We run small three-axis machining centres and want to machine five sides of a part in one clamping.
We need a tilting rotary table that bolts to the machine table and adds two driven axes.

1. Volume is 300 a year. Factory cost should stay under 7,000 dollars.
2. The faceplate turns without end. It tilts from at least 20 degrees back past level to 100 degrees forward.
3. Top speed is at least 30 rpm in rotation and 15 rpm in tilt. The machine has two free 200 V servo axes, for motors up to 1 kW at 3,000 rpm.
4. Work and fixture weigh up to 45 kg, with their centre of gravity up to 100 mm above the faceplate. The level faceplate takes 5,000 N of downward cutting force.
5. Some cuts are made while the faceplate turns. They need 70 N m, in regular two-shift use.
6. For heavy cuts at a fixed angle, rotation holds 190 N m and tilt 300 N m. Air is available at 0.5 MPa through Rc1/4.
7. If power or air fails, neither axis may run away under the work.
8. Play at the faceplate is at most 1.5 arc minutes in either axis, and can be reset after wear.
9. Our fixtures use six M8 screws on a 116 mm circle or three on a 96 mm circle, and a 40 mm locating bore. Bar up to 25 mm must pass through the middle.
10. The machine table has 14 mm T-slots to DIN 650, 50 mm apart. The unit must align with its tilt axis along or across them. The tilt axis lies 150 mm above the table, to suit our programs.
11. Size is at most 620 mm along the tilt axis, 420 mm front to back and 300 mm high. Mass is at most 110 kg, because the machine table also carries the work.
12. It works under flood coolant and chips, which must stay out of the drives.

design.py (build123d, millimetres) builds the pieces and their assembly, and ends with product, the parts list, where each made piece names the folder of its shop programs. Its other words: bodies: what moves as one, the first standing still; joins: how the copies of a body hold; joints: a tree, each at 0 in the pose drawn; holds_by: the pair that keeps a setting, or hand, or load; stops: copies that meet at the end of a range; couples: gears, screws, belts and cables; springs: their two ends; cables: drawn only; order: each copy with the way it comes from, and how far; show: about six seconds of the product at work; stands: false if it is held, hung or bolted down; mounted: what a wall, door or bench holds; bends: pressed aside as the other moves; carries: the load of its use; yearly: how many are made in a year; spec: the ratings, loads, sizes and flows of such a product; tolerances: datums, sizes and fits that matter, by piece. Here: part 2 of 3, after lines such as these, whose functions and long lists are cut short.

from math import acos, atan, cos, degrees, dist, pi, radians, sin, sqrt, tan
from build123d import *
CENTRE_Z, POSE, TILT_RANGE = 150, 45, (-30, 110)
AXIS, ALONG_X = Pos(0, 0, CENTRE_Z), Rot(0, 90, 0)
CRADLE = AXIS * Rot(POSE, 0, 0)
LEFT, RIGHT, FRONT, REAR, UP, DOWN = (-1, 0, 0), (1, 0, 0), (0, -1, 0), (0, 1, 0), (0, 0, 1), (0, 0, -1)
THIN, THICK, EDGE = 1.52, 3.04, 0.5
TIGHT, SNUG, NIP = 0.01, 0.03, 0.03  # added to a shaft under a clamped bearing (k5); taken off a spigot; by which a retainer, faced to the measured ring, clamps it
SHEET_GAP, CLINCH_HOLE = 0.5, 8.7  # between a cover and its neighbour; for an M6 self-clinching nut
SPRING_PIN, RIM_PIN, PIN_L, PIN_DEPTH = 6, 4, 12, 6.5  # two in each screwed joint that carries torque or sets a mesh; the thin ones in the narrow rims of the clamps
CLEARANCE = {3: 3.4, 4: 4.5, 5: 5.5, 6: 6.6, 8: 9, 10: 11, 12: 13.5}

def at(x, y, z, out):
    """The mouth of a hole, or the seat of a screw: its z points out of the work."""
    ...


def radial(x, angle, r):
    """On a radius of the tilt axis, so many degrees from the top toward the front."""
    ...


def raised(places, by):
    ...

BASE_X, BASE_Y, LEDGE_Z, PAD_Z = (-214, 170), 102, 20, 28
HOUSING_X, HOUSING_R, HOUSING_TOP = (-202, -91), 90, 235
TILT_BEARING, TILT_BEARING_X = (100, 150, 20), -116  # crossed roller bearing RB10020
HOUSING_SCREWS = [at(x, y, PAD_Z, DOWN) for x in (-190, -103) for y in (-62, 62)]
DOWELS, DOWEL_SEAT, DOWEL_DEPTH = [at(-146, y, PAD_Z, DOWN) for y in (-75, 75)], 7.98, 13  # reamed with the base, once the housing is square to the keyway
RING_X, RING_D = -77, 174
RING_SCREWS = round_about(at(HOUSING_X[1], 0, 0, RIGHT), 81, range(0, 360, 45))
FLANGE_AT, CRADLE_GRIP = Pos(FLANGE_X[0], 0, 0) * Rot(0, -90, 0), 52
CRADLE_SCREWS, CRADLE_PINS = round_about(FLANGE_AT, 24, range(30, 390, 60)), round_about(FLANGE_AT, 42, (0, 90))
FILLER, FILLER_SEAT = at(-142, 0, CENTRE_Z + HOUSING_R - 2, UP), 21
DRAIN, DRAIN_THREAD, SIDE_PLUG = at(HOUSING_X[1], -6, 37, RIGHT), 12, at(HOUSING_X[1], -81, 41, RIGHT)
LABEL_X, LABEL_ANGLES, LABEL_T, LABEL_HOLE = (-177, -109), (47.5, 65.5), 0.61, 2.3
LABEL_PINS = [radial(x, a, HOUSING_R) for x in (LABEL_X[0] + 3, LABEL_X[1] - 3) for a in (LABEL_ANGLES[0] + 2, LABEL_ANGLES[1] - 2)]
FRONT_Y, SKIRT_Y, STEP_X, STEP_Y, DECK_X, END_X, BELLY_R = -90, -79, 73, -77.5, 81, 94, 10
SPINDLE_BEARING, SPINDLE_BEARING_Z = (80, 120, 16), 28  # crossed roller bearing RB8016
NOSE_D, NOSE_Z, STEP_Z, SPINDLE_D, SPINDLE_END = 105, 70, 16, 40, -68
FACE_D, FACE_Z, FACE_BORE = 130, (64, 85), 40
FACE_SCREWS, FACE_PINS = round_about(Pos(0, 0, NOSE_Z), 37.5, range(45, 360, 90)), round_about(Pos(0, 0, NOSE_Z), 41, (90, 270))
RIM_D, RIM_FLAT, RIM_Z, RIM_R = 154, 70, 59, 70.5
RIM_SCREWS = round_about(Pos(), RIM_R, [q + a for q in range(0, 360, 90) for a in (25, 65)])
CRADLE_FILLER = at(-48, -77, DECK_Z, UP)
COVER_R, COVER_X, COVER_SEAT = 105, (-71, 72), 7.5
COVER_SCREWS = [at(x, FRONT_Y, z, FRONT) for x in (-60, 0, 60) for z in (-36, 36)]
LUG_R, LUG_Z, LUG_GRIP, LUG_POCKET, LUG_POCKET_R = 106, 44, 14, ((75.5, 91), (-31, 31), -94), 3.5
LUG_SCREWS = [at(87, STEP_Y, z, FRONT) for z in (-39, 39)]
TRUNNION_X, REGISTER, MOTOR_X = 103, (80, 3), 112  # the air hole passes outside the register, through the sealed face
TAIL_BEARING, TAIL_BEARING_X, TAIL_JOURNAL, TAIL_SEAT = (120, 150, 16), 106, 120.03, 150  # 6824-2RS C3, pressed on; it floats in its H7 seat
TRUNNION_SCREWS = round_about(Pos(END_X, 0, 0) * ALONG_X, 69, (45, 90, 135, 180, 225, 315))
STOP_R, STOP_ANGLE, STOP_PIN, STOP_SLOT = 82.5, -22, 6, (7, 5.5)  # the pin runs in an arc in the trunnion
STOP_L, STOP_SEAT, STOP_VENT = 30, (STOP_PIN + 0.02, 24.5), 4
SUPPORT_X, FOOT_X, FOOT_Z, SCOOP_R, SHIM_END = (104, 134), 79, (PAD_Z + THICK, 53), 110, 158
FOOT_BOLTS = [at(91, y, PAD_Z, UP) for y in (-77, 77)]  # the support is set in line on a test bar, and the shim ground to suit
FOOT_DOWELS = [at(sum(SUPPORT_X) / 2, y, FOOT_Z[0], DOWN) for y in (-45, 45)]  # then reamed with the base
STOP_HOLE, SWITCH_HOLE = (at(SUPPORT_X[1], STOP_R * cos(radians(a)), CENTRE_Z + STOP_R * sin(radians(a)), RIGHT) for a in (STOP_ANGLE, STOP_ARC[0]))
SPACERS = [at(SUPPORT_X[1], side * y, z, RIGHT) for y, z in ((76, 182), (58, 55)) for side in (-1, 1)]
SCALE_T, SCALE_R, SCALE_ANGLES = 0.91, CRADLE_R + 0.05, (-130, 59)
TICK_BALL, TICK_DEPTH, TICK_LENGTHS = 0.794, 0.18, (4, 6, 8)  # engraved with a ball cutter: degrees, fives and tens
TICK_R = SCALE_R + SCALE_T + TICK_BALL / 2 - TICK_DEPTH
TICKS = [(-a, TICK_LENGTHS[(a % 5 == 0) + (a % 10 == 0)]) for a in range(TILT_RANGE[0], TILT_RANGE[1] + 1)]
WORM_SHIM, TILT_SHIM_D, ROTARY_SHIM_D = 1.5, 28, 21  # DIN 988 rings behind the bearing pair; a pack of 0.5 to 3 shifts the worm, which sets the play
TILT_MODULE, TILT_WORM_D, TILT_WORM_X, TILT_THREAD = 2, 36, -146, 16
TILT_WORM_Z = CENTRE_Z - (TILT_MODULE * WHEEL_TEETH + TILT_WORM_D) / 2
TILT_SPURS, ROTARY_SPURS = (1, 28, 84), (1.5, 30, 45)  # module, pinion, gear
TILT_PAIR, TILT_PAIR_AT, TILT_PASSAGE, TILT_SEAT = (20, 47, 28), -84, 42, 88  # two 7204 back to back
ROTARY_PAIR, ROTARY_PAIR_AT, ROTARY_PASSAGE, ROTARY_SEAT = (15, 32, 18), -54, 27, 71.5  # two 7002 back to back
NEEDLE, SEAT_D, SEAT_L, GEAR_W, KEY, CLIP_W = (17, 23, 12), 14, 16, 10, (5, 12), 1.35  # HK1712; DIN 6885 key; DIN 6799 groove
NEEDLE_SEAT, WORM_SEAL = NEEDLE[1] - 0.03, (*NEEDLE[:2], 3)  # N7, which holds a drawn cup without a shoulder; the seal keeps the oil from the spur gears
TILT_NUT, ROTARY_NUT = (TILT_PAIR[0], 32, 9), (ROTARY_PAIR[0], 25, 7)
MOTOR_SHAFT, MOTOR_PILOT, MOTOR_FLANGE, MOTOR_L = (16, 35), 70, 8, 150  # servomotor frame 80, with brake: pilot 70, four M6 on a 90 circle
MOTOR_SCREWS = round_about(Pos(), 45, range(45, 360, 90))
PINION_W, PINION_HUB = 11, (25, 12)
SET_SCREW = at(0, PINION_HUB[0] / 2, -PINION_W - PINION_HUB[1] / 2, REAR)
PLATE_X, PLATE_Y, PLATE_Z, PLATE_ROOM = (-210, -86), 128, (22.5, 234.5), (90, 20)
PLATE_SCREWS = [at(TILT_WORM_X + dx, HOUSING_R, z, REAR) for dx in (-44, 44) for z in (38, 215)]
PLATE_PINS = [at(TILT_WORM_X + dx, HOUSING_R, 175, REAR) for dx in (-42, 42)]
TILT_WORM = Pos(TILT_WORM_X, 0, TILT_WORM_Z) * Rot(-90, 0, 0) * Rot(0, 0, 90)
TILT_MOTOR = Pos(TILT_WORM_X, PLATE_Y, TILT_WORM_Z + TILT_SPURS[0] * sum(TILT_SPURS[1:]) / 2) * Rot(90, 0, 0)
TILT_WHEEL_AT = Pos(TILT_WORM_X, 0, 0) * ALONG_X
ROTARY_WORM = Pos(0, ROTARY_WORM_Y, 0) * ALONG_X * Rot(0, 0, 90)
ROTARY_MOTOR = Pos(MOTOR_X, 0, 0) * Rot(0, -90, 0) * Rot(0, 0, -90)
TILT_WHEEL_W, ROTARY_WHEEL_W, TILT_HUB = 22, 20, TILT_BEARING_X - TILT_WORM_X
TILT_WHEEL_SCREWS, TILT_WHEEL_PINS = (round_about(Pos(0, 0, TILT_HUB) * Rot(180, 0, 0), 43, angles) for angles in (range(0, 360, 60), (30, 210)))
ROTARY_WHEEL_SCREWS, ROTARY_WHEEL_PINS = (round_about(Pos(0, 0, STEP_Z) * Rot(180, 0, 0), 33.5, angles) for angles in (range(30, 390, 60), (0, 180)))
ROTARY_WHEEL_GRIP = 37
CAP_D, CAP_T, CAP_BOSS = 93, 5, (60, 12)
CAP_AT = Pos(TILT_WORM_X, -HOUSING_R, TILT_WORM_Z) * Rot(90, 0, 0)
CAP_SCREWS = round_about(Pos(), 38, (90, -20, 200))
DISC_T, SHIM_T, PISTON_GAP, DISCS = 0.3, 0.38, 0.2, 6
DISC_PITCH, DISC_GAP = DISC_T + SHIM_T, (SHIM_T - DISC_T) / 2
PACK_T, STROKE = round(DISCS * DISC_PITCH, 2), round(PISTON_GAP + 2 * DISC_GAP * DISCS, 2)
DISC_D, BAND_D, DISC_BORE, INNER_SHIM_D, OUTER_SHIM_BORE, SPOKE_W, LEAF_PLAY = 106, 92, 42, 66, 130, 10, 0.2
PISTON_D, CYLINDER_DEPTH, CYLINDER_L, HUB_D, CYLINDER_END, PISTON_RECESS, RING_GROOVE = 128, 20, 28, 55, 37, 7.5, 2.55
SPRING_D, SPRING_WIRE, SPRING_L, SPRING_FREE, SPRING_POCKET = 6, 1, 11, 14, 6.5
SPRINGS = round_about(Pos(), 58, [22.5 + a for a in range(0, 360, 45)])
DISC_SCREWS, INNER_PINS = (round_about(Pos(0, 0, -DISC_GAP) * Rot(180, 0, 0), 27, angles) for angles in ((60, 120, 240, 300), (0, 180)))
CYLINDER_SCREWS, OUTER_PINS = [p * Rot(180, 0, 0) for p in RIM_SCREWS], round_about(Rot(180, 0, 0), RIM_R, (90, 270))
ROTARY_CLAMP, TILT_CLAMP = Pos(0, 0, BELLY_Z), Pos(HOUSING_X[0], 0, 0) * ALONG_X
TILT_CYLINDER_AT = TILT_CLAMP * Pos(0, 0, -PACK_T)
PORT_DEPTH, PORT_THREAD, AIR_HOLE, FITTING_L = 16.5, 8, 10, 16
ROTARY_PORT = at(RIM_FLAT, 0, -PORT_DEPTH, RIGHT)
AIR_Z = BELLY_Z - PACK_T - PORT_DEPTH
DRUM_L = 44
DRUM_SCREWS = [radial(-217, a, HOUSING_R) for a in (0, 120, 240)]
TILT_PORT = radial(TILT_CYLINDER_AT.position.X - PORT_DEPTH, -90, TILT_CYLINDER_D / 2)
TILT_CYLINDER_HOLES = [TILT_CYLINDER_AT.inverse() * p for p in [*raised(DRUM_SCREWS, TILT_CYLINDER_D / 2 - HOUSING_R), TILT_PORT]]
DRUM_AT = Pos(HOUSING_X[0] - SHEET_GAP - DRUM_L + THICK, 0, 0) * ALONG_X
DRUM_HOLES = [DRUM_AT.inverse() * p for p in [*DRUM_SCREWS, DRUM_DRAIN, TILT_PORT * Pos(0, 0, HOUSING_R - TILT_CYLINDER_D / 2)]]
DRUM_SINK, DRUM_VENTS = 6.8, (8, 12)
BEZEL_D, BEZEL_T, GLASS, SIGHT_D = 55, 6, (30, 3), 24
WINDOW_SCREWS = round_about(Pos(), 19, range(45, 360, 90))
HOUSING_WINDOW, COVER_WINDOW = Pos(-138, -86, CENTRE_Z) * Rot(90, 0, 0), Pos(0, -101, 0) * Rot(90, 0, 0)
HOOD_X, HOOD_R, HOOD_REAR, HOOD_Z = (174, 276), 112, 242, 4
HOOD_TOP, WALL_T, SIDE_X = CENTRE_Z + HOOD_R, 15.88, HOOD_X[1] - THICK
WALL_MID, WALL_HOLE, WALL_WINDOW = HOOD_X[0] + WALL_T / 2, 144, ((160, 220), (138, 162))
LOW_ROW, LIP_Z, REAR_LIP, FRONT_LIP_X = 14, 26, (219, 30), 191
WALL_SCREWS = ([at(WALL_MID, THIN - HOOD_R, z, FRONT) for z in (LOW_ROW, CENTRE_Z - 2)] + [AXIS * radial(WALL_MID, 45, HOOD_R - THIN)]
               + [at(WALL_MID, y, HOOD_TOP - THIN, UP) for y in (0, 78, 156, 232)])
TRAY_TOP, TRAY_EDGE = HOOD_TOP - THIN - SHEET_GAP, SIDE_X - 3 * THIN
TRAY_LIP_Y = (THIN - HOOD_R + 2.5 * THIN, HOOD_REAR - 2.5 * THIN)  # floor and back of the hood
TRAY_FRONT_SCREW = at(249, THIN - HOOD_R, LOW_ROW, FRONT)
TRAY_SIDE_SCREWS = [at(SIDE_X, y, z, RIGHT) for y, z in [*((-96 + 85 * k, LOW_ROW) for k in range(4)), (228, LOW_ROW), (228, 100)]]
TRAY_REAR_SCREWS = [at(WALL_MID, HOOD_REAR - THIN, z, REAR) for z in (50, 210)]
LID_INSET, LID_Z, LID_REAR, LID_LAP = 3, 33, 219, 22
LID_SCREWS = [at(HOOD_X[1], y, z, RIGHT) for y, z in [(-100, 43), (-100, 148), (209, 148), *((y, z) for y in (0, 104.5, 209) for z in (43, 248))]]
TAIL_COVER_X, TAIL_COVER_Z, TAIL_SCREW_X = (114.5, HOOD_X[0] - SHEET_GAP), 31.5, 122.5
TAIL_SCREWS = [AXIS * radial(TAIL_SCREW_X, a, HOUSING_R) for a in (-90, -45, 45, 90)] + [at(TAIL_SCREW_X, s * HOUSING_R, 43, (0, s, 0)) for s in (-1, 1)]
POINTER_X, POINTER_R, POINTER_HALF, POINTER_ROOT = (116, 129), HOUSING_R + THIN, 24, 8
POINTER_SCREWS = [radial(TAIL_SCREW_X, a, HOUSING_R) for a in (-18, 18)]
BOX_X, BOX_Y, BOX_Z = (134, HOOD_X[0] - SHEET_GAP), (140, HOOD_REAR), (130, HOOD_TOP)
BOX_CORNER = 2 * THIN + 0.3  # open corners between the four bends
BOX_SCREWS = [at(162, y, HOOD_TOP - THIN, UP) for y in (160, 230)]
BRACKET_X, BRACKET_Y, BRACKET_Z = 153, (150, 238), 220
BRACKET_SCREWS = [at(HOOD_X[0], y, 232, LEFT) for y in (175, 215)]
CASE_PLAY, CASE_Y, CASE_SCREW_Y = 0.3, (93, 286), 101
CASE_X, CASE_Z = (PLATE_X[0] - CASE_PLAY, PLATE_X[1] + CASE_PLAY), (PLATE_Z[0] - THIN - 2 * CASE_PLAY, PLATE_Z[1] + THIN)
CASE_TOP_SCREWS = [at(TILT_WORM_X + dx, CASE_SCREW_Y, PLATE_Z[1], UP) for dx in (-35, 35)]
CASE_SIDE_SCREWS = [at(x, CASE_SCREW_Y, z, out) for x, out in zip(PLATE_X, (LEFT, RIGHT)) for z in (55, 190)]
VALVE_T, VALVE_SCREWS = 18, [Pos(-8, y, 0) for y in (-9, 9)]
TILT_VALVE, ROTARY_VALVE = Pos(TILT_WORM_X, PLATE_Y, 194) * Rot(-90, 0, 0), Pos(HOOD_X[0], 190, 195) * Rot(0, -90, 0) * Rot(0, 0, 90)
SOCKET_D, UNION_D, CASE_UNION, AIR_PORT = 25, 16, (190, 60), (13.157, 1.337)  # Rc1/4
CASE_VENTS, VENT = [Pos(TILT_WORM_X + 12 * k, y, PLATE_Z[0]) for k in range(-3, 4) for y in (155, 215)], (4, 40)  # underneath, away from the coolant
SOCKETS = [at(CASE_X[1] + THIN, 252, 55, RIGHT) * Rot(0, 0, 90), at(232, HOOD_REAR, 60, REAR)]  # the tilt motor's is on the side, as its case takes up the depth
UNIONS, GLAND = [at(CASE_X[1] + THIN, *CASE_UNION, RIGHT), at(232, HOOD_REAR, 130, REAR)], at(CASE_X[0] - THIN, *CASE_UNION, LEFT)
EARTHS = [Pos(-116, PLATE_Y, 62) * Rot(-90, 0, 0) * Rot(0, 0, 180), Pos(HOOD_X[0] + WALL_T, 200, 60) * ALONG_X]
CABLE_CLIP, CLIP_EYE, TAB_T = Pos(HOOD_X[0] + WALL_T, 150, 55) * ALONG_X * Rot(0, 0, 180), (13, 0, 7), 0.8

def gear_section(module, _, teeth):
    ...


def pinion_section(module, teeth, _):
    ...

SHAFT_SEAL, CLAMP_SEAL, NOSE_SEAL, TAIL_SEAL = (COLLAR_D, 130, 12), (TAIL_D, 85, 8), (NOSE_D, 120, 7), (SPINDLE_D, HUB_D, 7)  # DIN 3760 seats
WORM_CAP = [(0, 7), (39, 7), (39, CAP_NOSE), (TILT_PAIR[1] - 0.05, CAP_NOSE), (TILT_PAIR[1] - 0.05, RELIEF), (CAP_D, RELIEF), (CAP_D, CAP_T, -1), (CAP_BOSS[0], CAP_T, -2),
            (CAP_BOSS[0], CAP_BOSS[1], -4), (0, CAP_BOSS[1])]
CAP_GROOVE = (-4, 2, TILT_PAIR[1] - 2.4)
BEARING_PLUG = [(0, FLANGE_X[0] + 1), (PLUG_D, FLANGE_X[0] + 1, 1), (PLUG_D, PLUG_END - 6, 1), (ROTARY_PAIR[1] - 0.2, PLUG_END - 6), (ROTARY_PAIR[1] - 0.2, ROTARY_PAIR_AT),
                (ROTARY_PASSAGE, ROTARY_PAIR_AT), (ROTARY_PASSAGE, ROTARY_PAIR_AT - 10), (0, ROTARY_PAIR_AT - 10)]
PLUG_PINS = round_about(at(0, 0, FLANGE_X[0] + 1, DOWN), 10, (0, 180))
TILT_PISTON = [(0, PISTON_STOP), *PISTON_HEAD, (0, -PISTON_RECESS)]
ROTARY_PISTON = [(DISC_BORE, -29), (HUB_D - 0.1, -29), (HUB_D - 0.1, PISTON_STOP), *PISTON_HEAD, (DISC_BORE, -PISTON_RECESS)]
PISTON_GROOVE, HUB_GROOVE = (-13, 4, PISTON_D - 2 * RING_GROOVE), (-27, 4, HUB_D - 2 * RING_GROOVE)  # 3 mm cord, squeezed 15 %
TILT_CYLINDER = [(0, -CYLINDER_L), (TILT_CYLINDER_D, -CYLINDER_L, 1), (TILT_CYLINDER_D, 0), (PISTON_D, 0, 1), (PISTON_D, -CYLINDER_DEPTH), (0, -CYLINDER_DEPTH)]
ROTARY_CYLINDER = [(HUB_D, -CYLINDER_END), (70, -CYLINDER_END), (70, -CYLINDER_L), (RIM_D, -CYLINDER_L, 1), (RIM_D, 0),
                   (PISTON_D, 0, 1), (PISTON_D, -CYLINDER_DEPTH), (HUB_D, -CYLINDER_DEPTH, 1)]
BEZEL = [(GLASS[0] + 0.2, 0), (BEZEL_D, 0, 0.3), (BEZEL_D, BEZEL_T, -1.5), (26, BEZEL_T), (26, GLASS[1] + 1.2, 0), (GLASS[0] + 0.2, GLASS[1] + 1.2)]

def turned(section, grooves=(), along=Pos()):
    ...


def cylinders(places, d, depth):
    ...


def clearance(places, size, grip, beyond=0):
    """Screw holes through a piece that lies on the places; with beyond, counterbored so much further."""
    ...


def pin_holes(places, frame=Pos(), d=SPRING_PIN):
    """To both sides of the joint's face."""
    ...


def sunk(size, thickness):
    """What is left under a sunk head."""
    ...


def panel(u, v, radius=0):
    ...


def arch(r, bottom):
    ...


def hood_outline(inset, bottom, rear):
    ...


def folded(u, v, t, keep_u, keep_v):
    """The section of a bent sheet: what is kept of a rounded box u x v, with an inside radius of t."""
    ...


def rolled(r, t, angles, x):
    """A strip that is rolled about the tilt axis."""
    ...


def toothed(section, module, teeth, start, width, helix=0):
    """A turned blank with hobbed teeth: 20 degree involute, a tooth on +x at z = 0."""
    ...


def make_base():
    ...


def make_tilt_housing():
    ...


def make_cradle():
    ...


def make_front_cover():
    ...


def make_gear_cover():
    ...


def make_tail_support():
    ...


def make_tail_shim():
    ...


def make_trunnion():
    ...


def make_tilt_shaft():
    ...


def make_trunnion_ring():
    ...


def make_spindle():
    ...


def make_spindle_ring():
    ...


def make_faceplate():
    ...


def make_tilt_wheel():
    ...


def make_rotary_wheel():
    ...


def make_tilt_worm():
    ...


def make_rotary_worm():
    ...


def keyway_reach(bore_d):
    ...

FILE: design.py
def spur(section, module, teeth, start, width, set_screws):
    with BuildPart() as part:
        add(toothed(section, module, teeth, start, width))
        with BuildSketch():
            add(panel((0, keyway_reach(section[0][0])), (-KEY[0] / 2, KEY[0] / 2)))
        extrude(amount=30, both=True, mode=Mode.SUBTRACT)
        if set_screws:
            add(cylinders(set_screws, 4, 8), mode=Mode.SUBTRACT)
    return part.part


def make_tilt_gear():
    return spur(gear_section(*TILT_SPURS), TILT_SPURS[0], TILT_SPURS[2], SEAT_L - GEAR_W, GEAR_W, [])

def make_rotary_gear():
    return spur(gear_section(*ROTARY_SPURS), ROTARY_SPURS[0], ROTARY_SPURS[2], SEAT_L - GEAR_W, GEAR_W, [])


def make_tilt_pinion():
    return spur(pinion_section(*TILT_SPURS), *TILT_SPURS[:2], -PINION_W, PINION_W, [SET_SCREW])


def make_rotary_pinion():
    return spur(pinion_section(*ROTARY_SPURS), *ROTARY_SPURS[:2], -PINION_W, PINION_W, [SET_SCREW])


def make_worm_cap():
    with BuildPart() as part:
        add(turned(WORM_CAP, [CAP_GROOVE]))
        add(clearance(CAP_SCREWS, 5, CAP_T), mode=Mode.SUBTRACT)
    return part.part


def make_bearing_plug():
    with BuildPart() as part:
        add(turned(BEARING_PLUG))
        add(cylinders(PLUG_PINS, 4.5, 5), mode=Mode.SUBTRACT)
    return part.part

def make_motor_plate():
    with BuildPart() as part:
        with BuildSketch(Plane.XZ.offset(-PLATE_Y)):
            add(panel(PLATE_X, PLATE_Z))
        extrude(amount=PLATE_Y - HOUSING_R)
        add(cylinders([at(TILT_WORM_X, HOUSING_R, TILT_WORM_Z, FRONT)], *PLATE_ROOM) + cylinders([TILT_MOTOR * Rot(180, 0, 0)], MOTOR_PILOT, 40), mode=Mode.SUBTRACT)
        add(clearance(PLATE_SCREWS, 8, PLATE_Y - HOUSING_R) + cylinders([TILT_VALVE * p for p in VALVE_SCREWS], 3, 9.5) + cylinders(EARTHS[:1], 4, 10), mode=Mode.SUBTRACT)
        add(cylinders([TILT_MOTOR * p * Rot(180, 0, 0) for p in MOTOR_SCREWS] + CASE_TOP_SCREWS + CASE_SIDE_SCREWS, 6, 12) + pin_holes(PLATE_PINS), mode=Mode.SUBTRACT)
    return part.part


def piston(section, grooves):
    with BuildPart() as part:
        add(turned(section, grooves))
        add(cylinders(SPRINGS, SPRING_POCKET, SPRING_L - PACK_T - PISTON_GAP), mode=Mode.SUBTRACT)
    return part.part


def make_tilt_piston():
    return piston(TILT_PISTON, [PISTON_GROOVE])


def make_rotary_piston():
    return piston(ROTARY_PISTON, [PISTON_GROOVE, HUB_GROOVE])


def make_tilt_cylinder():
    with BuildPart() as part:
        add(turned(TILT_CYLINDER))
        add(clearance(CYLINDER_SCREWS, 5, CYLINDER_L) + clearance(OUTER_PINS, RIM_PIN, 2) + cylinders(TILT_CYLINDER_HOLES[:3], 3, 7.5), mode=Mode.SUBTRACT)
        add(cylinders(TILT_CYLINDER_HOLES[3:], 5, PORT_THREAD) + cylinders(TILT_CYLINDER_HOLES[3:], 4.2, 25), mode=Mode.SUBTRACT)
    return part.part


def make_rotary_cylinder():
    with BuildPart() as part:
        add(turned(ROTARY_CYLINDER))
        Box(2 * RIM_FLAT, 2 * RIM_D, 2 * RIM_D, mode=Mode.INTERSECT)
        add(clearance(CYLINDER_SCREWS, 5, CYLINDER_L) + clearance(OUTER_PINS, RIM_PIN, 2) + cylinders([ROTARY_PORT], 5, PORT_THREAD), mode=Mode.SUBTRACT)
    return part.part


def inner_leaf(d, t):
    """The pin holes are reamed in the stack, and grip the spring pins without play."""
    with BuildPart() as part:
        Cylinder(d / 2, t, align=(Align.CENTER, Align.CENTER, Align.MAX))
        add(cylinders([Pos()], DISC_BORE, t) + clearance(DISC_SCREWS, 6, t) + cylinders(raised(INNER_PINS, 1), SPRING_PIN, 2), mode=Mode.SUBTRACT)
    return part.part


def outer_leaf(bore_d, t, windows=()):
    with BuildPart() as part:
        with BuildSketch():
            Circle(RIM_D / 2)
            Rectangle(2 * RIM_FLAT, 2 * RIM_D, mode=Mode.INTERSECT)
            Circle(bore_d / 2, mode=Mode.SUBTRACT)
            for window in windows:
                add(window, mode=Mode.SUBTRACT)
        extrude(amount=-t)
        add(clearance(CYLINDER_SCREWS, 5, t) + cylinders(raised(OUTER_PINS, 1), RIM_PIN + LEAF_PLAY, 2), mode=Mode.SUBTRACT)
    return part.part


def make_inner_disc():
    return inner_leaf(DISC_D, DISC_T)


def make_inner_shim():
    return inner_leaf(INNER_SHIM_D, SHIM_T)


def make_outer_disc():
    """The friction band hangs on spokes, which bend; the springs pass between them."""
    with BuildSketch() as windows:
        Circle(OUTER_SHIM_BORE / 2)
        Circle(DISC_D / 2, mode=Mode.SUBTRACT)
        with PolarLocations(DISC_D / 2, len(SPRINGS)):
            Rectangle(DISC_D / 2, SPOKE_W, mode=Mode.SUBTRACT)
        fillet(windows.vertices(), 2)
    return outer_leaf(BAND_D, DISC_T, windows.faces())


def make_outer_shim():
    return outer_leaf(OUTER_SHIM_BORE, SHIM_T)


def tube(inside, outside, length, edge=0):
    return turned([(inside, 0, edge), (outside, 0, edge), (outside, length, edge), (inside, length, edge)])


def make_return_spring():
    return tube(SPRING_D - 2 * SPRING_WIRE, SPRING_D, SPRING_L)


def make_bezel():
    with BuildPart() as part:
        add(turned(BEZEL))
        add(clearance(WINDOW_SCREWS, 4, BEZEL_T), mode=Mode.SUBTRACT)
    return part.part


def make_drum():
    with BuildPart() as part:
        with BuildSketch(Plane.XZ):
            add(folded((-HOUSING_R, HOUSING_R), (-THICK, 2 * DRUM_L), THICK, (0, HOUSING_R + 1), (-THICK - 1, DRUM_L - THICK)))
        revolve(axis=Axis.Z)
        add(cylinders(raised(DRUM_HOLES[:3], 1), CLEARANCE[3], 2 * THICK), mode=Mode.SUBTRACT)
        add([p * Solid.make_cone(0, DRUM_SINK / 2 + 1, DRUM_SINK / 2 + 1, Plane((0, 0, -DRUM_SINK / 2))) for p in DRUM_HOLES[:3]], mode=Mode.SUBTRACT)
        for place, d in zip(DRUM_HOLES[3:], DRUM_VENTS):
            add(cylinders(raised([place], 1), d, 2 * THICK), mode=Mode.SUBTRACT)
    return part.part


def tick(length):
    with BuildPart() as part:
        with BuildSketch():
            SlotCenterToCenter(2 * length, TICK_BALL)
            split(bisect_by=Plane.XZ)
        revolve(axis=Axis.X)
    return part.part


def make_scale():
    with BuildPart() as part:
        add(rolled(SCALE_R, SCALE_T, SCALE_ANGLES, (DECK_X, TRUNNION_X)))
        add([radial(TRUNNION_X, angle, TICK_R) * tick(length) for angle, length in TICKS], mode=Mode.SUBTRACT)
    return part.part


def make_pointer():
    half, root = (POINTER_R * sin(radians(a)) for a in (POINTER_HALF, POINTER_ROOT))
    with BuildPart() as part:
        add(rolled(POINTER_R, THIN, (-POINTER_HALF, POINTER_HALF), (SUPPORT_X[0], POINTER_X[1])))
        with BuildSketch():
            add(panel(POINTER_X, (-2 * half, 2 * half)))
            Polygon((SUPPORT_X[0], 0.5), (SUPPORT_X[0], -0.5), (POINTER_X[0], -root), (POINTER_X[0], root), align=None)
        extrude(amount=2 * POINTER_R, mode=Mode.INTERSECT)
        add(clearance(POINTER_SCREWS, 6, 2 * THIN), mode=Mode.SUBTRACT)
    return part.part


def make_rating_plate():
    with BuildPart() as part:
        add(rolled(HOUSING_R, LABEL_T, LABEL_ANGLES, LABEL_X))
        add(cylinders(raised(LABEL_PINS, 1), LABEL_HOLE, 2), mode=Mode.SUBTRACT)
    return part.part


def make_tail_cover():
    with BuildPart() as part:
        with BuildSketch(Plane.YZ.offset(TAIL_COVER_X[0])):
            add(arch(HOUSING_R + THIN, TAIL_COVER_Z))
            add(arch(HOUSING_R, PAD_Z), mode=Mode.SUBTRACT)
        extrude(amount=TAIL_COVER_X[1] - TAIL_COVER_X[0])
        add(clearance(TAIL_SCREWS + [AXIS * p for p in POINTER_SCREWS], 6, THIN), mode=Mode.SUBTRACT)
    return part.part


def make_cover_wall():
    with BuildPart() as part:
        with BuildSketch(Plane.YZ.offset(HOOD_X[0])):
            add(hood_outline(THIN, HOOD_Z + THIN, HOOD_REAR - THIN))
            fillet(vertices().group_by(Axis.Y)[0].sort_by(Axis.X)[-1], THIN + 1)
            add(panel(*WALL_WINDOW, 10), mode=Mode.SUBTRACT)
            with Locations((0, CENTRE_Z)):
                Circle(WALL_HOLE / 2, mode=Mode.SUBTRACT)
        extrude(amount=WALL_T)
        add(clearance(raised(SPACERS, HOOD_X[0] - SUPPORT_X[1]), 6, WALL_T) + cylinders(WALL_SCREWS + TRAY_REAR_SCREWS, 6, 12), mode=Mode.SUBTRACT)
        add(cylinders(BRACKET_SCREWS, 5, 10.5) + cylinders([ROTARY_VALVE * p for p in VALVE_SCREWS], 3, 9.5) + cylinders([EARTHS[1], CABLE_CLIP], 4, 10), mode=Mode.SUBTRACT)
    return part.part


def make_tray():
    far, front = 2 * HOOD_TOP, THIN - HOOD_R
    with BuildPart() as part:
        for x0, keep_y, top in ((HOOD_X[0], (front + 3 * THIN, far), TRAY_TOP), (FRONT_LIP_X, (-far, 0), LIP_Z)):
            with BuildSketch(Plane.YZ.offset(x0)):
                add(folded((front, HOOD_REAR), (HOOD_Z, far), THIN, keep_y, (0, top)))
            extrude(amount=TRAY_EDGE - x0)
        with BuildSketch(Plane.XZ.offset(-TRAY_LIP_Y[1])):
            add(folded((0, SIDE_X), (HOOD_Z, far), THIN, (TRAY_EDGE, far), (0, LIP_Z)))
        extrude(amount=TRAY_LIP_Y[1] - TRAY_LIP_Y[0])
        with BuildSketch(Plane.XY.offset(REAR_LIP[1])):
            add(folded((0, SIDE_X), (0, HOOD_REAR), THIN, (TRAY_EDGE, far), (REAR_LIP[0], far)))
        extrude(amount=TRAY_TOP - REAR_LIP[1])
        add(cylinders([TRAY_FRONT_SCREW, *TRAY_SIDE_SCREWS], CLINCH_HOLE, THIN) + clearance(TRAY_REAR_SCREWS, 6, THIN), mode=Mode.SUBTRACT)
        add(cylinders(SOCKETS[1:], SOCKET_D + 0.5, THIN) + cylinders(UNIONS[1:], UNION_D + 0.5, THIN), mode=Mode.SUBTRACT)
    return part.part


def make_hood():
    with BuildPart() as part:
        with BuildSketch(Plane.YZ.offset(HOOD_X[0])):
            add(hood_outline(0, HOOD_Z, HOOD_REAR))
            add(hood_outline(THIN, 0, HOOD_REAR + 1), mode=Mode.SUBTRACT)
        extrude(amount=HOOD_X[1] - HOOD_X[0])
        add(clearance([*WALL_SCREWS, TRAY_FRONT_SCREW], 6, THIN), mode=Mode.SUBTRACT)
    return part.part


def make_hood_side():
    with BuildPart() as part:
        with BuildSketch(Plane.YZ.offset(SIDE_X)):
            add(hood_outline(THIN, HOOD_Z, HOOD_REAR))
            add(hood_outline(LID_INSET + LID_LAP, LID_Z + LID_LAP, LID_REAR - LID_LAP), mode=Mode.SUBTRACT)
        extrude(amount=THICK)
        add(clearance(TRAY_SIDE_SCREWS, 6, THICK) + cylinders(LID_SCREWS, CLINCH_HOLE, THICK), mode=Mode.SUBTRACT)
    return part.part


def make_side_lid():
    with BuildPart() as part:
        with BuildSketch(Plane.YZ.offset(HOOD_X[1])):
            add(hood_outline(LID_INSET, LID_Z, LID_REAR))
        extrude(amount=THIN)
        add(clearance(LID_SCREWS, 6, THIN), mode=Mode.SUBTRACT)
    return part.part

def make_box_bracket():
    with BuildPart() as part:
        with BuildSketch(Plane.XZ.offset(-BRACKET_Y[1])):
            add(folded((0, HOOD_X[0]), (0, HOOD_TOP - THIN), THICK, (BRACKET_X, HOOD_X[1]), (BRACKET_Z, HOOD_TOP)))
        extrude(amount=BRACKET_Y[1] - BRACKET_Y[0])
        add(cylinders(BOX_SCREWS, CLINCH_HOLE, THICK) + clearance(BRACKET_SCREWS, 5, THICK), mode=Mode.SUBTRACT)
    return part.part


def make_valve_box():
    with BuildPart() as part:
        with BuildSketch(Plane.XZ.offset(BOX_CORNER - BOX_Y[1])):
            add(folded((BOX_X[0], HOOD_X[1]), BOX_Z, THIN, (0, BOX_X[1]), (0, 2 * HOOD_TOP)))
        extrude(amount=BOX_Y[1] - BOX_Y[0] - 2 * BOX_CORNER)
        with BuildSketch(Plane.XY.offset(BOX_Z[0] + BOX_CORNER)):
            add(folded((BOX_X[0], HOOD_X[1]), BOX_Y, THIN, (0, BOX_X[1]), (0, 2 * HOOD_REAR)))
        extrude(amount=BOX_Z[1] - BOX_Z[0] - 2 * BOX_CORNER)
        add(clearance(BOX_SCREWS, 6, THIN), mode=Mode.SUBTRACT)
    return part.part


def make_motor_case():
    with BuildPart() as part:
        with BuildSketch(Plane.YZ.offset(CASE_X[0])):
            add(folded((0, CASE_Y[1]), CASE_Z, THIN, (CASE_Y[0], 2 * CASE_Y[1]), (0, 2 * CASE_Z[1])))
        extrude(amount=CASE_X[1] - CASE_X[0])
        add(clearance(CASE_TOP_SCREWS, 6, THIN), mode=Mode.SUBTRACT)
        with Locations(*CASE_VENTS):
            Box(*VENT, 3 * THIN, mode=Mode.SUBTRACT)
    return part.part


def make_case_side():
    with BuildPart() as part:
        with BuildSketch(Plane.YZ.offset(CASE_X[1])):
            add(panel(CASE_Y, CASE_Z))
            fillet(vertices().group_by(Axis.X)[-1], 2 * THIN)
        extrude(amount=THIN)
        add(clearance(CASE_SIDE_SCREWS[2:], 6, THIN) + cylinders(UNIONS[:1], UNION_D + 0.5, THIN), mode=Mode.SUBTRACT)
    return part.part


def make_socket_side():
    with BuildPart() as part:
        add(make_case_side())
        add(cylinders(SOCKETS[:1], SOCKET_D + 0.5, THIN), mode=Mode.SUBTRACT)
    return part.part


# Bought parts
HEADS = {"ISO4762": {3: (5.5, 3, 2.5), 4: (7, 4, 3), 5: (8.5, 5, 4), 6: (10, 6, 5), 8: (13, 8, 6), 10: (16, 10, 8), 12: (18, 12, 10)},
         "ISO7380": {5: (9.5, 2.75, 3), 6: (10.5, 3.3, 4)}, "ISO7045": {4: (8, 3.1, 0)}, "ISO10642": {3: (6.72, 0, 2)}, "ISO4026": {4: (4, 0, 2), 8: (8, 0, 4)}}


def screw(name):
    standard, size = name.split(" M")
    d, length = map(int, size.split("x"))
    head, high, key = HEADS[standard][d]
    with BuildPart() as part:
        with BuildSketch(Plane.XZ):
            with BuildLine():
                Polyline((0, high), (0, -length), (0.4 * d, -length), (d / 2, 0.1 * d - length), (d / 2, (d - head) / 2 if standard == "ISO10642" else 0))
                if standard == "ISO4762":
                    Polyline((d / 2, 0), (head / 2, 0), (head / 2, 0.9 * high), (head / 2 - 0.1 * high, high), (0, high))
                elif high:
                    Polyline((d / 2, 0), (head / 2, 0), (head / 2, 0.15 * high))
                    RadiusArc((head / 2, 0.15 * high), (0.25 * head, high), -0.55 * head)
                    Line((0.25 * head, high), (0, high))
                else:
                    Polyline(*([((d / 2), (d - head) / 2)] if head > d else []), (head / 2, 0), (0, 0))
            make_face()
        revolve(axis=Axis.Z)
        with BuildSketch(Plane.XY.offset(high)):
            if key:
                RegularPolygon(key / 2, 6, major_radius=False)
            else:
                Rectangle(4.4, 1)
                Rectangle(1, 4.4)
        extrude(amount=-0.55 * (high or key), mode=Mode.SUBTRACT)
    return part.part


def hexagon(across, start, length, bore_d=0):
    with BuildPart() as part:
        with BuildSketch(Plane.XY.offset(start)):
            RegularPolygon(across / 2, 6, major_radius=False)
            if bore_d:
                Circle(bore_d / 2, mode=Mode.SUBTRACT)
        extrude(amount=length)
    return part.part


def fitting(across, high, thread, length, passage=0, socket=0):
    """A hexagon on z = 0 with a thread below it; a passage right through, or a socket in its top."""
    with BuildPart() as part:
        add([hexagon(across, 0, high), *cylinders([Pos()], thread, length)])
        if passage or socket:
            add(cylinders([Pos(0, 0, high)], passage or socket, high + length if passage else 14), mode=Mode.SUBTRACT)
    return part.part


def rings(bearing):
    inside, outside, width = bearing
    race = inside + 0.45 * (outside - inside)
    return tube(inside, race, width, EDGE), tube(race + 0.04, outside, width, EDGE)


def lip_seal(shaft, seat, width):
    return turned([(d, z, 0) for d, z in ((shaft - 0.3, width / 4), (shaft + 2, width / 8), (shaft + 2, 0.7 * width), (seat - 3, 0.7 * width), (seat - 3, 0), (seat - 1, 0),
                                          (seat + 0.2, 0.5), (seat + 0.2, width), (shaft + 1, width))])

def o_ring(bore_d, cord):
    return Solid.make_torus((bore_d + cord) / 2, cord / 2)


def lock_nut(thread, d, width):
    with BuildPart() as part:
        add(tube(thread, d, width))
        with PolarLocations(d / 2, 4):
            Box(4, 4, 3 * width, mode=Mode.SUBTRACT)
    return part.part


def feather_key():
    with BuildPart() as part:
        with BuildSketch(Plane.YZ):
            SlotOverall(KEY[1], KEY[0], rotation=90)
        extrude(amount=KEY[0])
    return part.part


def e_clip():
    with BuildPart() as part:
        add(tube(12, 23, 1.3))
        Box(20, 10.3, 4, align=(Align.MAX, Align.CENTER, Align.CENTER), mode=Mode.SUBTRACT)
    return part.part


MOTOR_PLUGS = [(x, 49, -80) for x in (-8, 8)]  # power with the brake's leads, and encoder


def motor_body():
    with BuildPart() as part:
        with BuildSketch():
            Rectangle(80, 80)
            Circle(52, mode=Mode.INTERSECT)
        extrude(amount=-MOTOR_FLANGE)
        with BuildSketch():
            RegularPolygon(39, 8, major_radius=False, rotation=22.5)
        extrude(amount=-MOTOR_L)
        add(cylinders([Pos(0, 0, 3)], MOTOR_PILOT - SNUG, 3) + [c for p in MOTOR_PLUGS for c in cylinders([at(*p, REAR)], 14, 12)])
        add(cylinders(MOTOR_SCREWS, CLEARANCE[6], MOTOR_FLANGE) + cylinders([Pos(0, 0, 3)], MOTOR_SHAFT[0] + 0.04, 63), mode=Mode.SUBTRACT)
    return part.part


def motor_shaft():
    with BuildPart() as part:
        add(cylinders([Pos(0, 0, MOTOR_SHAFT[1])], MOTOR_SHAFT[0] - TIGHT, MOTOR_SHAFT[1] + 59))
        with BuildSketch(Plane.YZ.offset(MOTOR_SHAFT[0] / 2 - 3)):
            with Locations((0, MOTOR_SHAFT[1] - 12)):
                SlotOverall(20, KEY[0] - 0.02, rotation=90)
        extrude(amount=KEY[0])
    return part.part


ELBOW, VALVE_PORTS = (9, 11), [Pos(x, 0, VALVE_T) for x in (-22, 4)]  # swivel elbows: supply and clamp
VALVE_LEADS = [(26, y, VALVE_T) for y in (-6, -2, 2, 6)]  # two leads for the coil, two for the pressure switch


def valve():
    with BuildPart() as part:
        Box(60, 26, VALVE_T, align=(Align.CENTER, Align.CENTER, Align.MIN))
        add(cylinders(raised(VALVE_PORTS, ELBOW[1]), *ELBOW))
        add(clearance(VALVE_SCREWS, 3, VALVE_T), mode=Mode.SUBTRACT)
    return part.part


def drive_pin():
    return turned([(0, LABEL_T - 5), (2, LABEL_T - 5, 0.3), (2, LABEL_T), (3.6, LABEL_T, 0), (3.6, LABEL_T + 1.2, 0.8), (0, LABEL_T + 1.2)])


def air_union():
    with BuildPart() as part:
        add(fitting(22, 12, UNION_D, 16, 4))
        add(cylinders([Pos(0, 0, 12)], AIR_PORT[0], 10), mode=Mode.SUBTRACT)
    return part.part


def filler_plug():
    with BuildPart() as part:
        add(turned([(0, -12), (14, -12), (14, 0), (19, 0, 0), (19, 4.5, 1), (0, 4.5)]))
        add(hexagon(6, -0.5, 5), mode=Mode.SUBTRACT)
    return part.part


def air_fitting():
    with BuildPart() as part:
        add(turned([(0, -4), (5, -4), (5, 0), (8, 0, 0), (8, FITTING_L), (0, FITTING_L)]))
        add(hexagon(2.5, -4, FITTING_L + 4), mode=Mode.SUBTRACT)
    return part.part


def gland():
    with BuildPart() as part:
        add([turned([(d, z, 0) for d, z in ((10, -8), (16, -8), (16, 3.5), (15.2, 3.5), (15.2, 5.5), (21.2, 5.5), (21.2, 19), (15.2, 25), (10, 25))]), hexagon(19, 0, 3.5, 10)])
    return part.part


def spring_pin(d):
    """As it sits; it is 0.4 thicker when free."""
    with BuildPart() as part:
        add(Pos(0, 0, -PIN_L / 2) * tube(0.6 * d, d, PIN_L, 0.3))
        Box(d, 0.4, PIN_L, align=(Align.MIN, Align.CENTER, Align.CENTER), mode=Mode.SUBTRACT)
    return part.part


def clinch_nut():
    return turned([(d, z, 0) for d, z in ((6, -0.9), (CLINCH_HOLE, -0.9), (CLINCH_HOLE, 0), (11, 0), (11, 4), (6, 4))])


def tab(width, length, sleeve):
    """A tab for an M4 screw, which ends in a sleeve."""
    with BuildPart() as part:
        extrude(panel((-width / 2, length), (-width / 2, width / 2), 2), TAB_T)
        add(sleeve)
        add(clearance([Pos()], 4, TAB_T), mode=Mode.SUBTRACT)
    return part.part


def thread(d, pitch, start, end, male=True):
    return {"male": male, "d": d, "pitch": pitch, "from": [0, 0, start], "to": [0, 0, end]}


def lifted(places, by, frame=Pos()):
    return [frame * p for p in raised(places, by)]


def packs(frames, below):
    return [frame * Pos(0, 0, -k * DISC_PITCH - below) for frame in frames for k in range(DISCS)]


# Where the parts of the two clamps and drives stand
ROTARY_PACK, TILT_PACK, TILT_PACK_TURNING = CRADLE * ROTARY_CLAMP, AXIS * TILT_CLAMP, CRADLE * TILT_CLAMP
INNER_PACKS, OUTER_PACKS = (TILT_PACK_TURNING, ROTARY_PACK), (TILT_PACK, ROTARY_PACK)
ROTARY_CYLINDER_AT = ROTARY_PACK * Pos(0, 0, -PACK_T)
ROTARY_PISTON_AT, TILT_PISTON_AT = ROTARY_CYLINDER_AT * Pos(0, 0, -PISTON_GAP), AXIS * TILT_CYLINDER_AT * Pos(0, 0, -PISTON_GAP)
MOTORS, WORMS = [TILT_MOTOR, CRADLE * ROTARY_MOTOR], [TILT_WORM, CRADLE * ROTARY_WORM]
ROTORS = [m * Rot(0, 0, 180 / spurs[1]) for m, spurs in zip(MOTORS, (TILT_SPURS, ROTARY_SPURS))]
PINIONS = [r * Pos(0, 0, MOTOR_SHAFT[1]) for r in ROTORS]
SEATS = [w * Pos(0, 0, seat) for w, seat in zip(WORMS, (TILT_SEAT, ROTARY_SEAT))]
WINDOWS, VALVES = [HOUSING_WINDOW, CRADLE * COVER_WINDOW], [TILT_VALVE, ROTARY_VALVE]
SPRING_SEATS = [frame * p for frame in OUTER_PACKS for p in SPRINGS]
PORTS, SWITCH = [AXIS * TILT_PORT, ROTARY_CYLINDER_AT * ROTARY_PORT], SWITCH_HOLE * Pos(0, 0, SUPPORT_X[0] - SUPPORT_X[1] + 0.3)
SPACER_L = HOOD_X[0] - SUPPORT_X[1]
PINNED = {  # two spring pins each: their places, and the pieces that grip them
    "cradle": (CRADLE, CRADLE_PINS, "Tilt shaft", "Cradle"), "faceplate": (CRADLE, FACE_PINS, "Spindle", "Faceplate"),
    "Tilt wheel": (CRADLE * TILT_WHEEL_AT, TILT_WHEEL_PINS, "Tilt shaft", "Tilt wheel"), "Rotary wheel": (CRADLE, ROTARY_WHEEL_PINS, "Spindle", "Rotary wheel"),
    "Tilt inner": (TILT_PACK_TURNING, INNER_PINS, "Tilt shaft"), "Rotary inner": (ROTARY_PACK, INNER_PINS, "Rotary wheel"),
    "motor plate": (Pos(), PLATE_PINS, "Tilt housing", "Motor plate"),
}
CLINCHED = [(sheet, p * Pos(0, 0, -t) * Rot(180, 0, 0)) for sheet, t, places in (
    ("Tray", THIN, [TRAY_FRONT_SCREW, *TRAY_SIDE_SCREWS]), ("Hood side", THICK, LID_SCREWS), ("Box bracket", THICK, BOX_SCREWS)) for p in places]

SCREWS = {
    "Housing screw": ("ISO4762 M10x30", lifted(HOUSING_SCREWS, sunk(10, PAD_Z))),
    "Foot bolt": ("ISO4762 M12x40", lifted(FOOT_BOLTS, FOOT_Z[1] - PAD_Z)),
    "Cradle screw": ("ISO4762 M8x65", lifted(CRADLE_SCREWS, CRADLE_GRIP, CRADLE)),
    "Plate screw": ("ISO4762 M8x50", lifted(PLATE_SCREWS, PLATE_Y - HOUSING_R)),
    "Faceplate screw": ("ISO4762 M8x20", lifted(FACE_SCREWS, sunk(8, FACE_Z[1] - NOSE_Z), CRADLE)),
    "Tilt wheel screw": ("ISO4762 M6x50", lifted(TILT_WHEEL_SCREWS, TILT_HUB + TILT_WHEEL_W / 2, CRADLE * TILT_WHEEL_AT)),
    "Rotary wheel screw": ("ISO4762 M6x45", lifted(ROTARY_WHEEL_SCREWS, ROTARY_WHEEL_GRIP, CRADLE)),
    "Disc screw": ("ISO4762 M6x16", [p for frame in INNER_PACKS for p in lifted(DISC_SCREWS, PACK_T, frame)]),
    "Motor screw": ("ISO4762 M6x16", [m * p * Rot(180, 0, 0) * Pos(0, 0, MOTOR_FLANGE) for m in MOTORS for p in MOTOR_SCREWS]),
    "Wall screw": ("ISO4762 M6x25", lifted(SPACERS, SPACER_L + WALL_T)),
    "Ring screw": ("ISO4762 M5x16", lifted(RING_SCREWS, sunk(5, RING_X - HOUSING_X[1]), AXIS) + lifted(RIM_SCREWS, sunk(5, RIM_Z), CRADLE)),
    "Trunnion screw": ("ISO4762 M5x10", lifted(TRUNNION_SCREWS, sunk(5, TRUNNION_X - END_X), CRADLE)),
    "Bracket screw": ("ISO4762 M5x10", lifted(BRACKET_SCREWS, THICK)),
    "Tilt cylinder screw": ("ISO4762 M5x40", lifted(CYLINDER_SCREWS, CYLINDER_L, AXIS * TILT_CYLINDER_AT)),
    "Rotary cylinder screw": ("ISO4762 M5x40", lifted(CYLINDER_SCREWS, CYLINDER_L, ROTARY_CYLINDER_AT)),
    "Gear cover screw": ("ISO4762 M4x20", lifted(LUG_SCREWS, LUG_GRIP, CRADLE)),
    "Valve screw": ("ISO4762 M3x25", [p for v in VALVES for p in lifted(VALVE_SCREWS, VALVE_T, v)]),
    "Cap screw": ("ISO7380 M5x16", lifted(CAP_SCREWS, CAP_T, CAP_AT)),
    "Front cover screw": ("ISO7380 M5x16", lifted(COVER_SCREWS, COVER_SEAT, CRADLE)),
    "Tail cover screw": ("ISO7380 M6x10", lifted(TAIL_SCREWS, THIN) + lifted(POINTER_SCREWS, 2 * THIN, AXIS)),
    "Tray screw": ("ISO7380 M6x10", lifted(TRAY_REAR_SCREWS, THIN)),
    "Hood screw": ("ISO7380 M6x10", lifted([*WALL_SCREWS, TRAY_FRONT_SCREW], THIN) + lifted(TRAY_SIDE_SCREWS, THICK)),
    "Lid screw": ("ISO7380 M6x10", lifted(LID_SCREWS, THIN)),
    "Box screw": ("ISO7380 M6x10", lifted(BOX_SCREWS, THIN)),
    "Case screw": ("ISO7380 M6x10", lifted(CASE_TOP_SCREWS, THIN) + lifted(CASE_SIDE_SCREWS, CASE_PLAY + THIN)),
    "Window screw": ("ISO7045 M4x12", [p for w in WINDOWS for p in lifted(WINDOW_SCREWS, BEZEL_T, w)]),
    "Earth screw": ("ISO7045 M4x8", lifted(EARTHS, TAB_T)),
    "Cable clip screw": ("ISO7045 M4x8", lifted([CABLE_CLIP], TAB_T)),
    "Drum screw": ("ISO10642 M3x8", lifted(DRUM_SCREWS, (6.72 - DRUM_SINK) / 2, AXIS)),
    "Pinion screw": ("ISO4026 M4x4", [p * SET_SCREW * Pos(0, 0, -0.5) for p in PINIONS]),  # with thread locker
    "Side plug": ("ISO4026 M8x8", [SIDE_PLUG]),
}


def copies(piece, places):
    return [place * piece for place in places]


def screws(name):
    return copies(screw(SCREWS[name][0]), SCREWS[name][1])


if __name__ == "__main__":
    tilt_rings, spindle_rings, tail_rings, tilt_pair, rotary_pair = map(rings, (TILT_BEARING, SPINDLE_BEARING, TAIL_BEARING, TILT_PAIR, ROTARY_PAIR))
    assembly = Compound(children=[
        Pos() * make_base(),  # Base-1
        Pos() * make_tilt_housing(),  # Tilt housing-1
        Pos() * make_tail_shim(),  # Tail shim-1
        Pos() * make_tail_support(),  # Tail support-1
        CRADLE * make_cradle(),  # Cradle-1
        CRADLE * make_front_cover(),  # Front cover-1
        CRADLE * make_gear_cover(),  # Gear cover-1
        CRADLE * make_trunnion(),  # Trunnion-1
        CRADLE * make_tilt_shaft(),  # Tilt shaft-1
        AXIS * make_trunnion_ring(),  # Trunnion ring-1
        CRADLE * make_spindle(),  # Spindle-1
        CRADLE * make_spindle_ring(),  # Spindle ring-1
        CRADLE * make_faceplate(),  # Faceplate-1
        CRADLE * TILT_WHEEL_AT * make_tilt_wheel(),  # Tilt wheel-1
        CRADLE * make_rotary_wheel(),  # Rotary wheel-1
        WORMS[0] * make_tilt_worm(),  # Tilt worm-1
        WORMS[1] * make_rotary_worm(),  # Rotary worm-1
        SEATS[0] * make_tilt_gear(),  # Tilt gear-1
        SEATS[1] * make_rotary_gear(),  # Rotary gear-1
        PINIONS[0] * make_tilt_pinion(),  # Tilt pinion-1
        PINIONS[1] * make_rotary_pinion(),  # Rotary pinion-1
        CAP_AT * make_worm_cap(),  # Worm cap-1
        WORMS[1] * make_bearing_plug(),  # Bearing plug-1
        Pos() * make_motor_plate(),  # Motor plate-1
        TILT_PISTON_AT * make_tilt_piston(),  # Tilt piston-1
        ROTARY_PISTON_AT * make_rotary_piston(),  # Rotary piston-1
        AXIS * TILT_CYLINDER_AT * make_tilt_cylinder(),  # Tilt cylinder-1
        ROTARY_CYLINDER_AT * make_rotary_cylinder(),  # Rotary cylinder-1
        *copies(make_inner_disc(), packs(INNER_PACKS, DISC_GAP)),  # Inner disc
        *copies(make_inner_shim(), packs(INNER_PACKS, DISC_GAP + DISC_T)),  # Inner shim
        *copies(make_outer_shim(), packs(OUTER_PACKS, 0)),  # Outer shim
        *copies(make_outer_disc(), packs(OUTER_PACKS, SHIM_T)),  # Outer disc

        *copies(make_return_spring(), raised(SPRING_SEATS, -SPRING_L)),  # Return spring
        *copies(make_bezel(), WINDOWS),  # Bezel
        AXIS * DRUM_AT * make_drum(),  # Drum-1
        CRADLE * make_scale(),  # Scale-1
        AXIS * make_pointer(),  # Pointer-1
        AXIS * make_rating_plate(),  # Rating plate-1
        Pos() * make_tail_cover(),  # Tail cover-1
        Pos() * make_cover_wall(),  # Cover wall-1
        Pos() * make_tray(),  # Tray-1
        Pos() * make_hood(),  # Hood-1
        Pos() * make_hood_side(),  # Hood side-1
        Pos() * make_side_lid(),  # Side lid-1
        Pos() * make_box_bracket(),  # Box bracket-1
        Pos() * make_valve_box(),  # Valve box-1
        Pos() * make_motor_case(),  # Motor case-1
        Pos(CASE_X[0] - CASE_X[1] - THIN, 0, 0) * make_case_side(),  # Case side-1
        Pos() * make_socket_side(),  # Socket side-1
        CRADLE * Pos(TILT_BEARING_X, 0, 0) * ALONG_X * tilt_rings[0],  # Tilt bearing inner-1
        AXIS * Pos(TILT_BEARING_X, 0, 0) * ALONG_X * tilt_rings[1],  # Tilt bearing outer-1
        CRADLE * Pos(0, 0, SPINDLE_BEARING_Z) * spindle_rings[0],  # Spindle bearing inner-1
        CRADLE * Pos(0, 0, SPINDLE_BEARING_Z) * spindle_rings[1],  # Spindle bearing outer-1
        CRADLE * Pos(TAIL_BEARING_X, 0, 0) * ALONG_X * tail_rings[0],  # Tail bearing inner-1
        AXIS * Pos(TAIL_BEARING_X, 0, 0) * ALONG_X * tail_rings[1],  # Tail bearing outer-1
        WORMS[0] * Pos(0, 0, TILT_PAIR_AT) * tilt_pair[0],  # Tilt pair inner-1
        WORMS[0] * Pos(0, 0, TILT_PAIR_AT) * tilt_pair[1],  # Tilt pair outer-1
        WORMS[1] * Pos(0, 0, ROTARY_PAIR_AT) * rotary_pair[0],  # Rotary pair inner-1
        WORMS[1] * Pos(0, 0, ROTARY_PAIR_AT) * rotary_pair[1],  # Rotary pair outer-1
        WORMS[0] * Pos(0, 0, TILT_PAIR_AT + TILT_PAIR[2]) * tube(TILT_PAIR[0] + 0.1, TILT_SHIM_D, WORM_SHIM),  # Tilt worm shim-1
        WORMS[1] * Pos(0, 0, ROTARY_PAIR_AT + ROTARY_PAIR[2]) * tube(ROTARY_PAIR[0] + 0.1, ROTARY_SHIM_D, WORM_SHIM),  # Rotary worm shim-1
        *copies(tube(*NEEDLE, EDGE), raised(SEATS, -NEEDLE[2] - 5)),  # Needle bearing
        *copies(lip_seal(*WORM_SEAL), raised(SEATS, -WORM_SEAL[2] - 1.5)),  # Worm seal
        WORMS[0] * Pos(0, 0, TILT_PAIR_AT - TILT_NUT[2]) * lock_nut(*TILT_NUT),  # Tilt lock nut-1
        WORMS[1] * Pos(0, 0, ROTARY_PAIR_AT - ROTARY_NUT[2]) * lock_nut(*ROTARY_NUT),  # Rotary lock nut-1
        *copies(feather_key(), [s * Pos(SEAT_D / 2 - 3, 0, SEAT_L / 2) for s in SEATS]),  # Key
        *copies(e_clip(), raised(SEATS, SEAT_L + 0.02)),  # Clip
        *copies(motor_body(), MOTORS),  # Servomotor
        *copies(motor_shaft(), ROTORS),  # Motor shaft
        AXIS * Pos(RING_X - SHAFT_SEAL[2], 0, 0) * ALONG_X * lip_seal(*SHAFT_SEAL),  # Shaft seal-1
        AXIS * Pos(HOUSING_X[0] + 2 + CLAMP_SEAL[2], 0, 0) * Rot(0, -90, 0) * lip_seal(*CLAMP_SEAL),  # Clamp seal-1
        CRADLE * Pos(0, 0, RIM_Z - NOSE_SEAL[2]) * lip_seal(*NOSE_SEAL),  # Nose seal-1
        ROTARY_CYLINDER_AT * Pos(0, 0, TAIL_SEAL[2] - CYLINDER_END) * Rot(180, 0, 0) * lip_seal(*TAIL_SEAL),  # Tail seal-1
        *copies(o_ring(123, 3), raised([TILT_PISTON_AT, ROTARY_PISTON_AT], PISTON_GROOVE[0] + 2)),  # Piston O-ring
        ROTARY_PISTON_AT * Pos(0, 0, HUB_GROOVE[0] + 2) * o_ring(50, 3),  # Hub O-ring-1
        CAP_AT * Pos(0, 0, CAP_GROOVE[0] + 1) * o_ring(44.5, 1.5),  # Cap O-ring-1
        *copies(o_ring(26, 1.5), raised(WINDOWS, 0.6)),  # Window O-ring
        *copies(tube(0, *GLASS), raised(WINDOWS, 1.2)),  # Window glass
        FILLER * filler_plug(),  # Housing filler-1
        CRADLE * CRADLE_FILLER * fitting(17, 6, 12, 10),  # Cradle filler-1
        DRAIN * fitting(14, 5, 10, 8),  # Drain plug-1
        *copies(tube(0, 8, 24, EDGE), raised(DOWELS + FOOT_DOWELS, -10)),  # Dowel
        STOP_HOLE * Pos(0, 0, SUPPORT_X[0] + STOP_SEAT[1] - STOP_L - SUPPORT_X[1]) * tube(0, STOP_PIN, STOP_L, EDGE),  # Stop pin-1
        *copies(spring_pin(SPRING_PIN), [frame * p for frame, places, *_ in PINNED.values() for p in places]),  # Spring pin
        *copies(spring_pin(RIM_PIN), [frame * p for frame in OUTER_PACKS for p in OUTER_PINS]),  # Rim pin
        *copies(clinch_nut(), [p for _, p in CLINCHED]),  # Clinch nut

        *copies(drive_pin(), [AXIS * p for p in LABEL_PINS]),  # Drive pin
        *copies(fitting(10, SPACER_L, 6, 10, socket=6), SPACERS),  # Spacer
        *copies(valve(), VALVES),  # Solenoid valve
        *copies(air_fitting(), PORTS),  # Air fitting
        CRADLE * at(MOTOR_X - 10, 0, AIR_Z, RIGHT) * tube(4, AIR_HOLE + 0.2, 10, EDGE),  # Hose grommet-1
        *copies(air_union(), UNIONS),  # Air union
        *copies(hexagon(24, 0, 8, UNION_D), raised(UNIONS, -THIN - 8)),  # Union nut
        GLAND * gland(),  # Hose gland-1
        GLAND * hexagon(22, -THIN - 5, 5, UNION_D),  # Gland nut-1
        *copies(fitting(32, 18, SOCKET_D, 12, socket=22), SOCKETS),  # Cable socket
        *copies(hexagon(30, 0, 4, SOCKET_D), raised(SOCKETS, -THIN - 4)),  # Socket nut
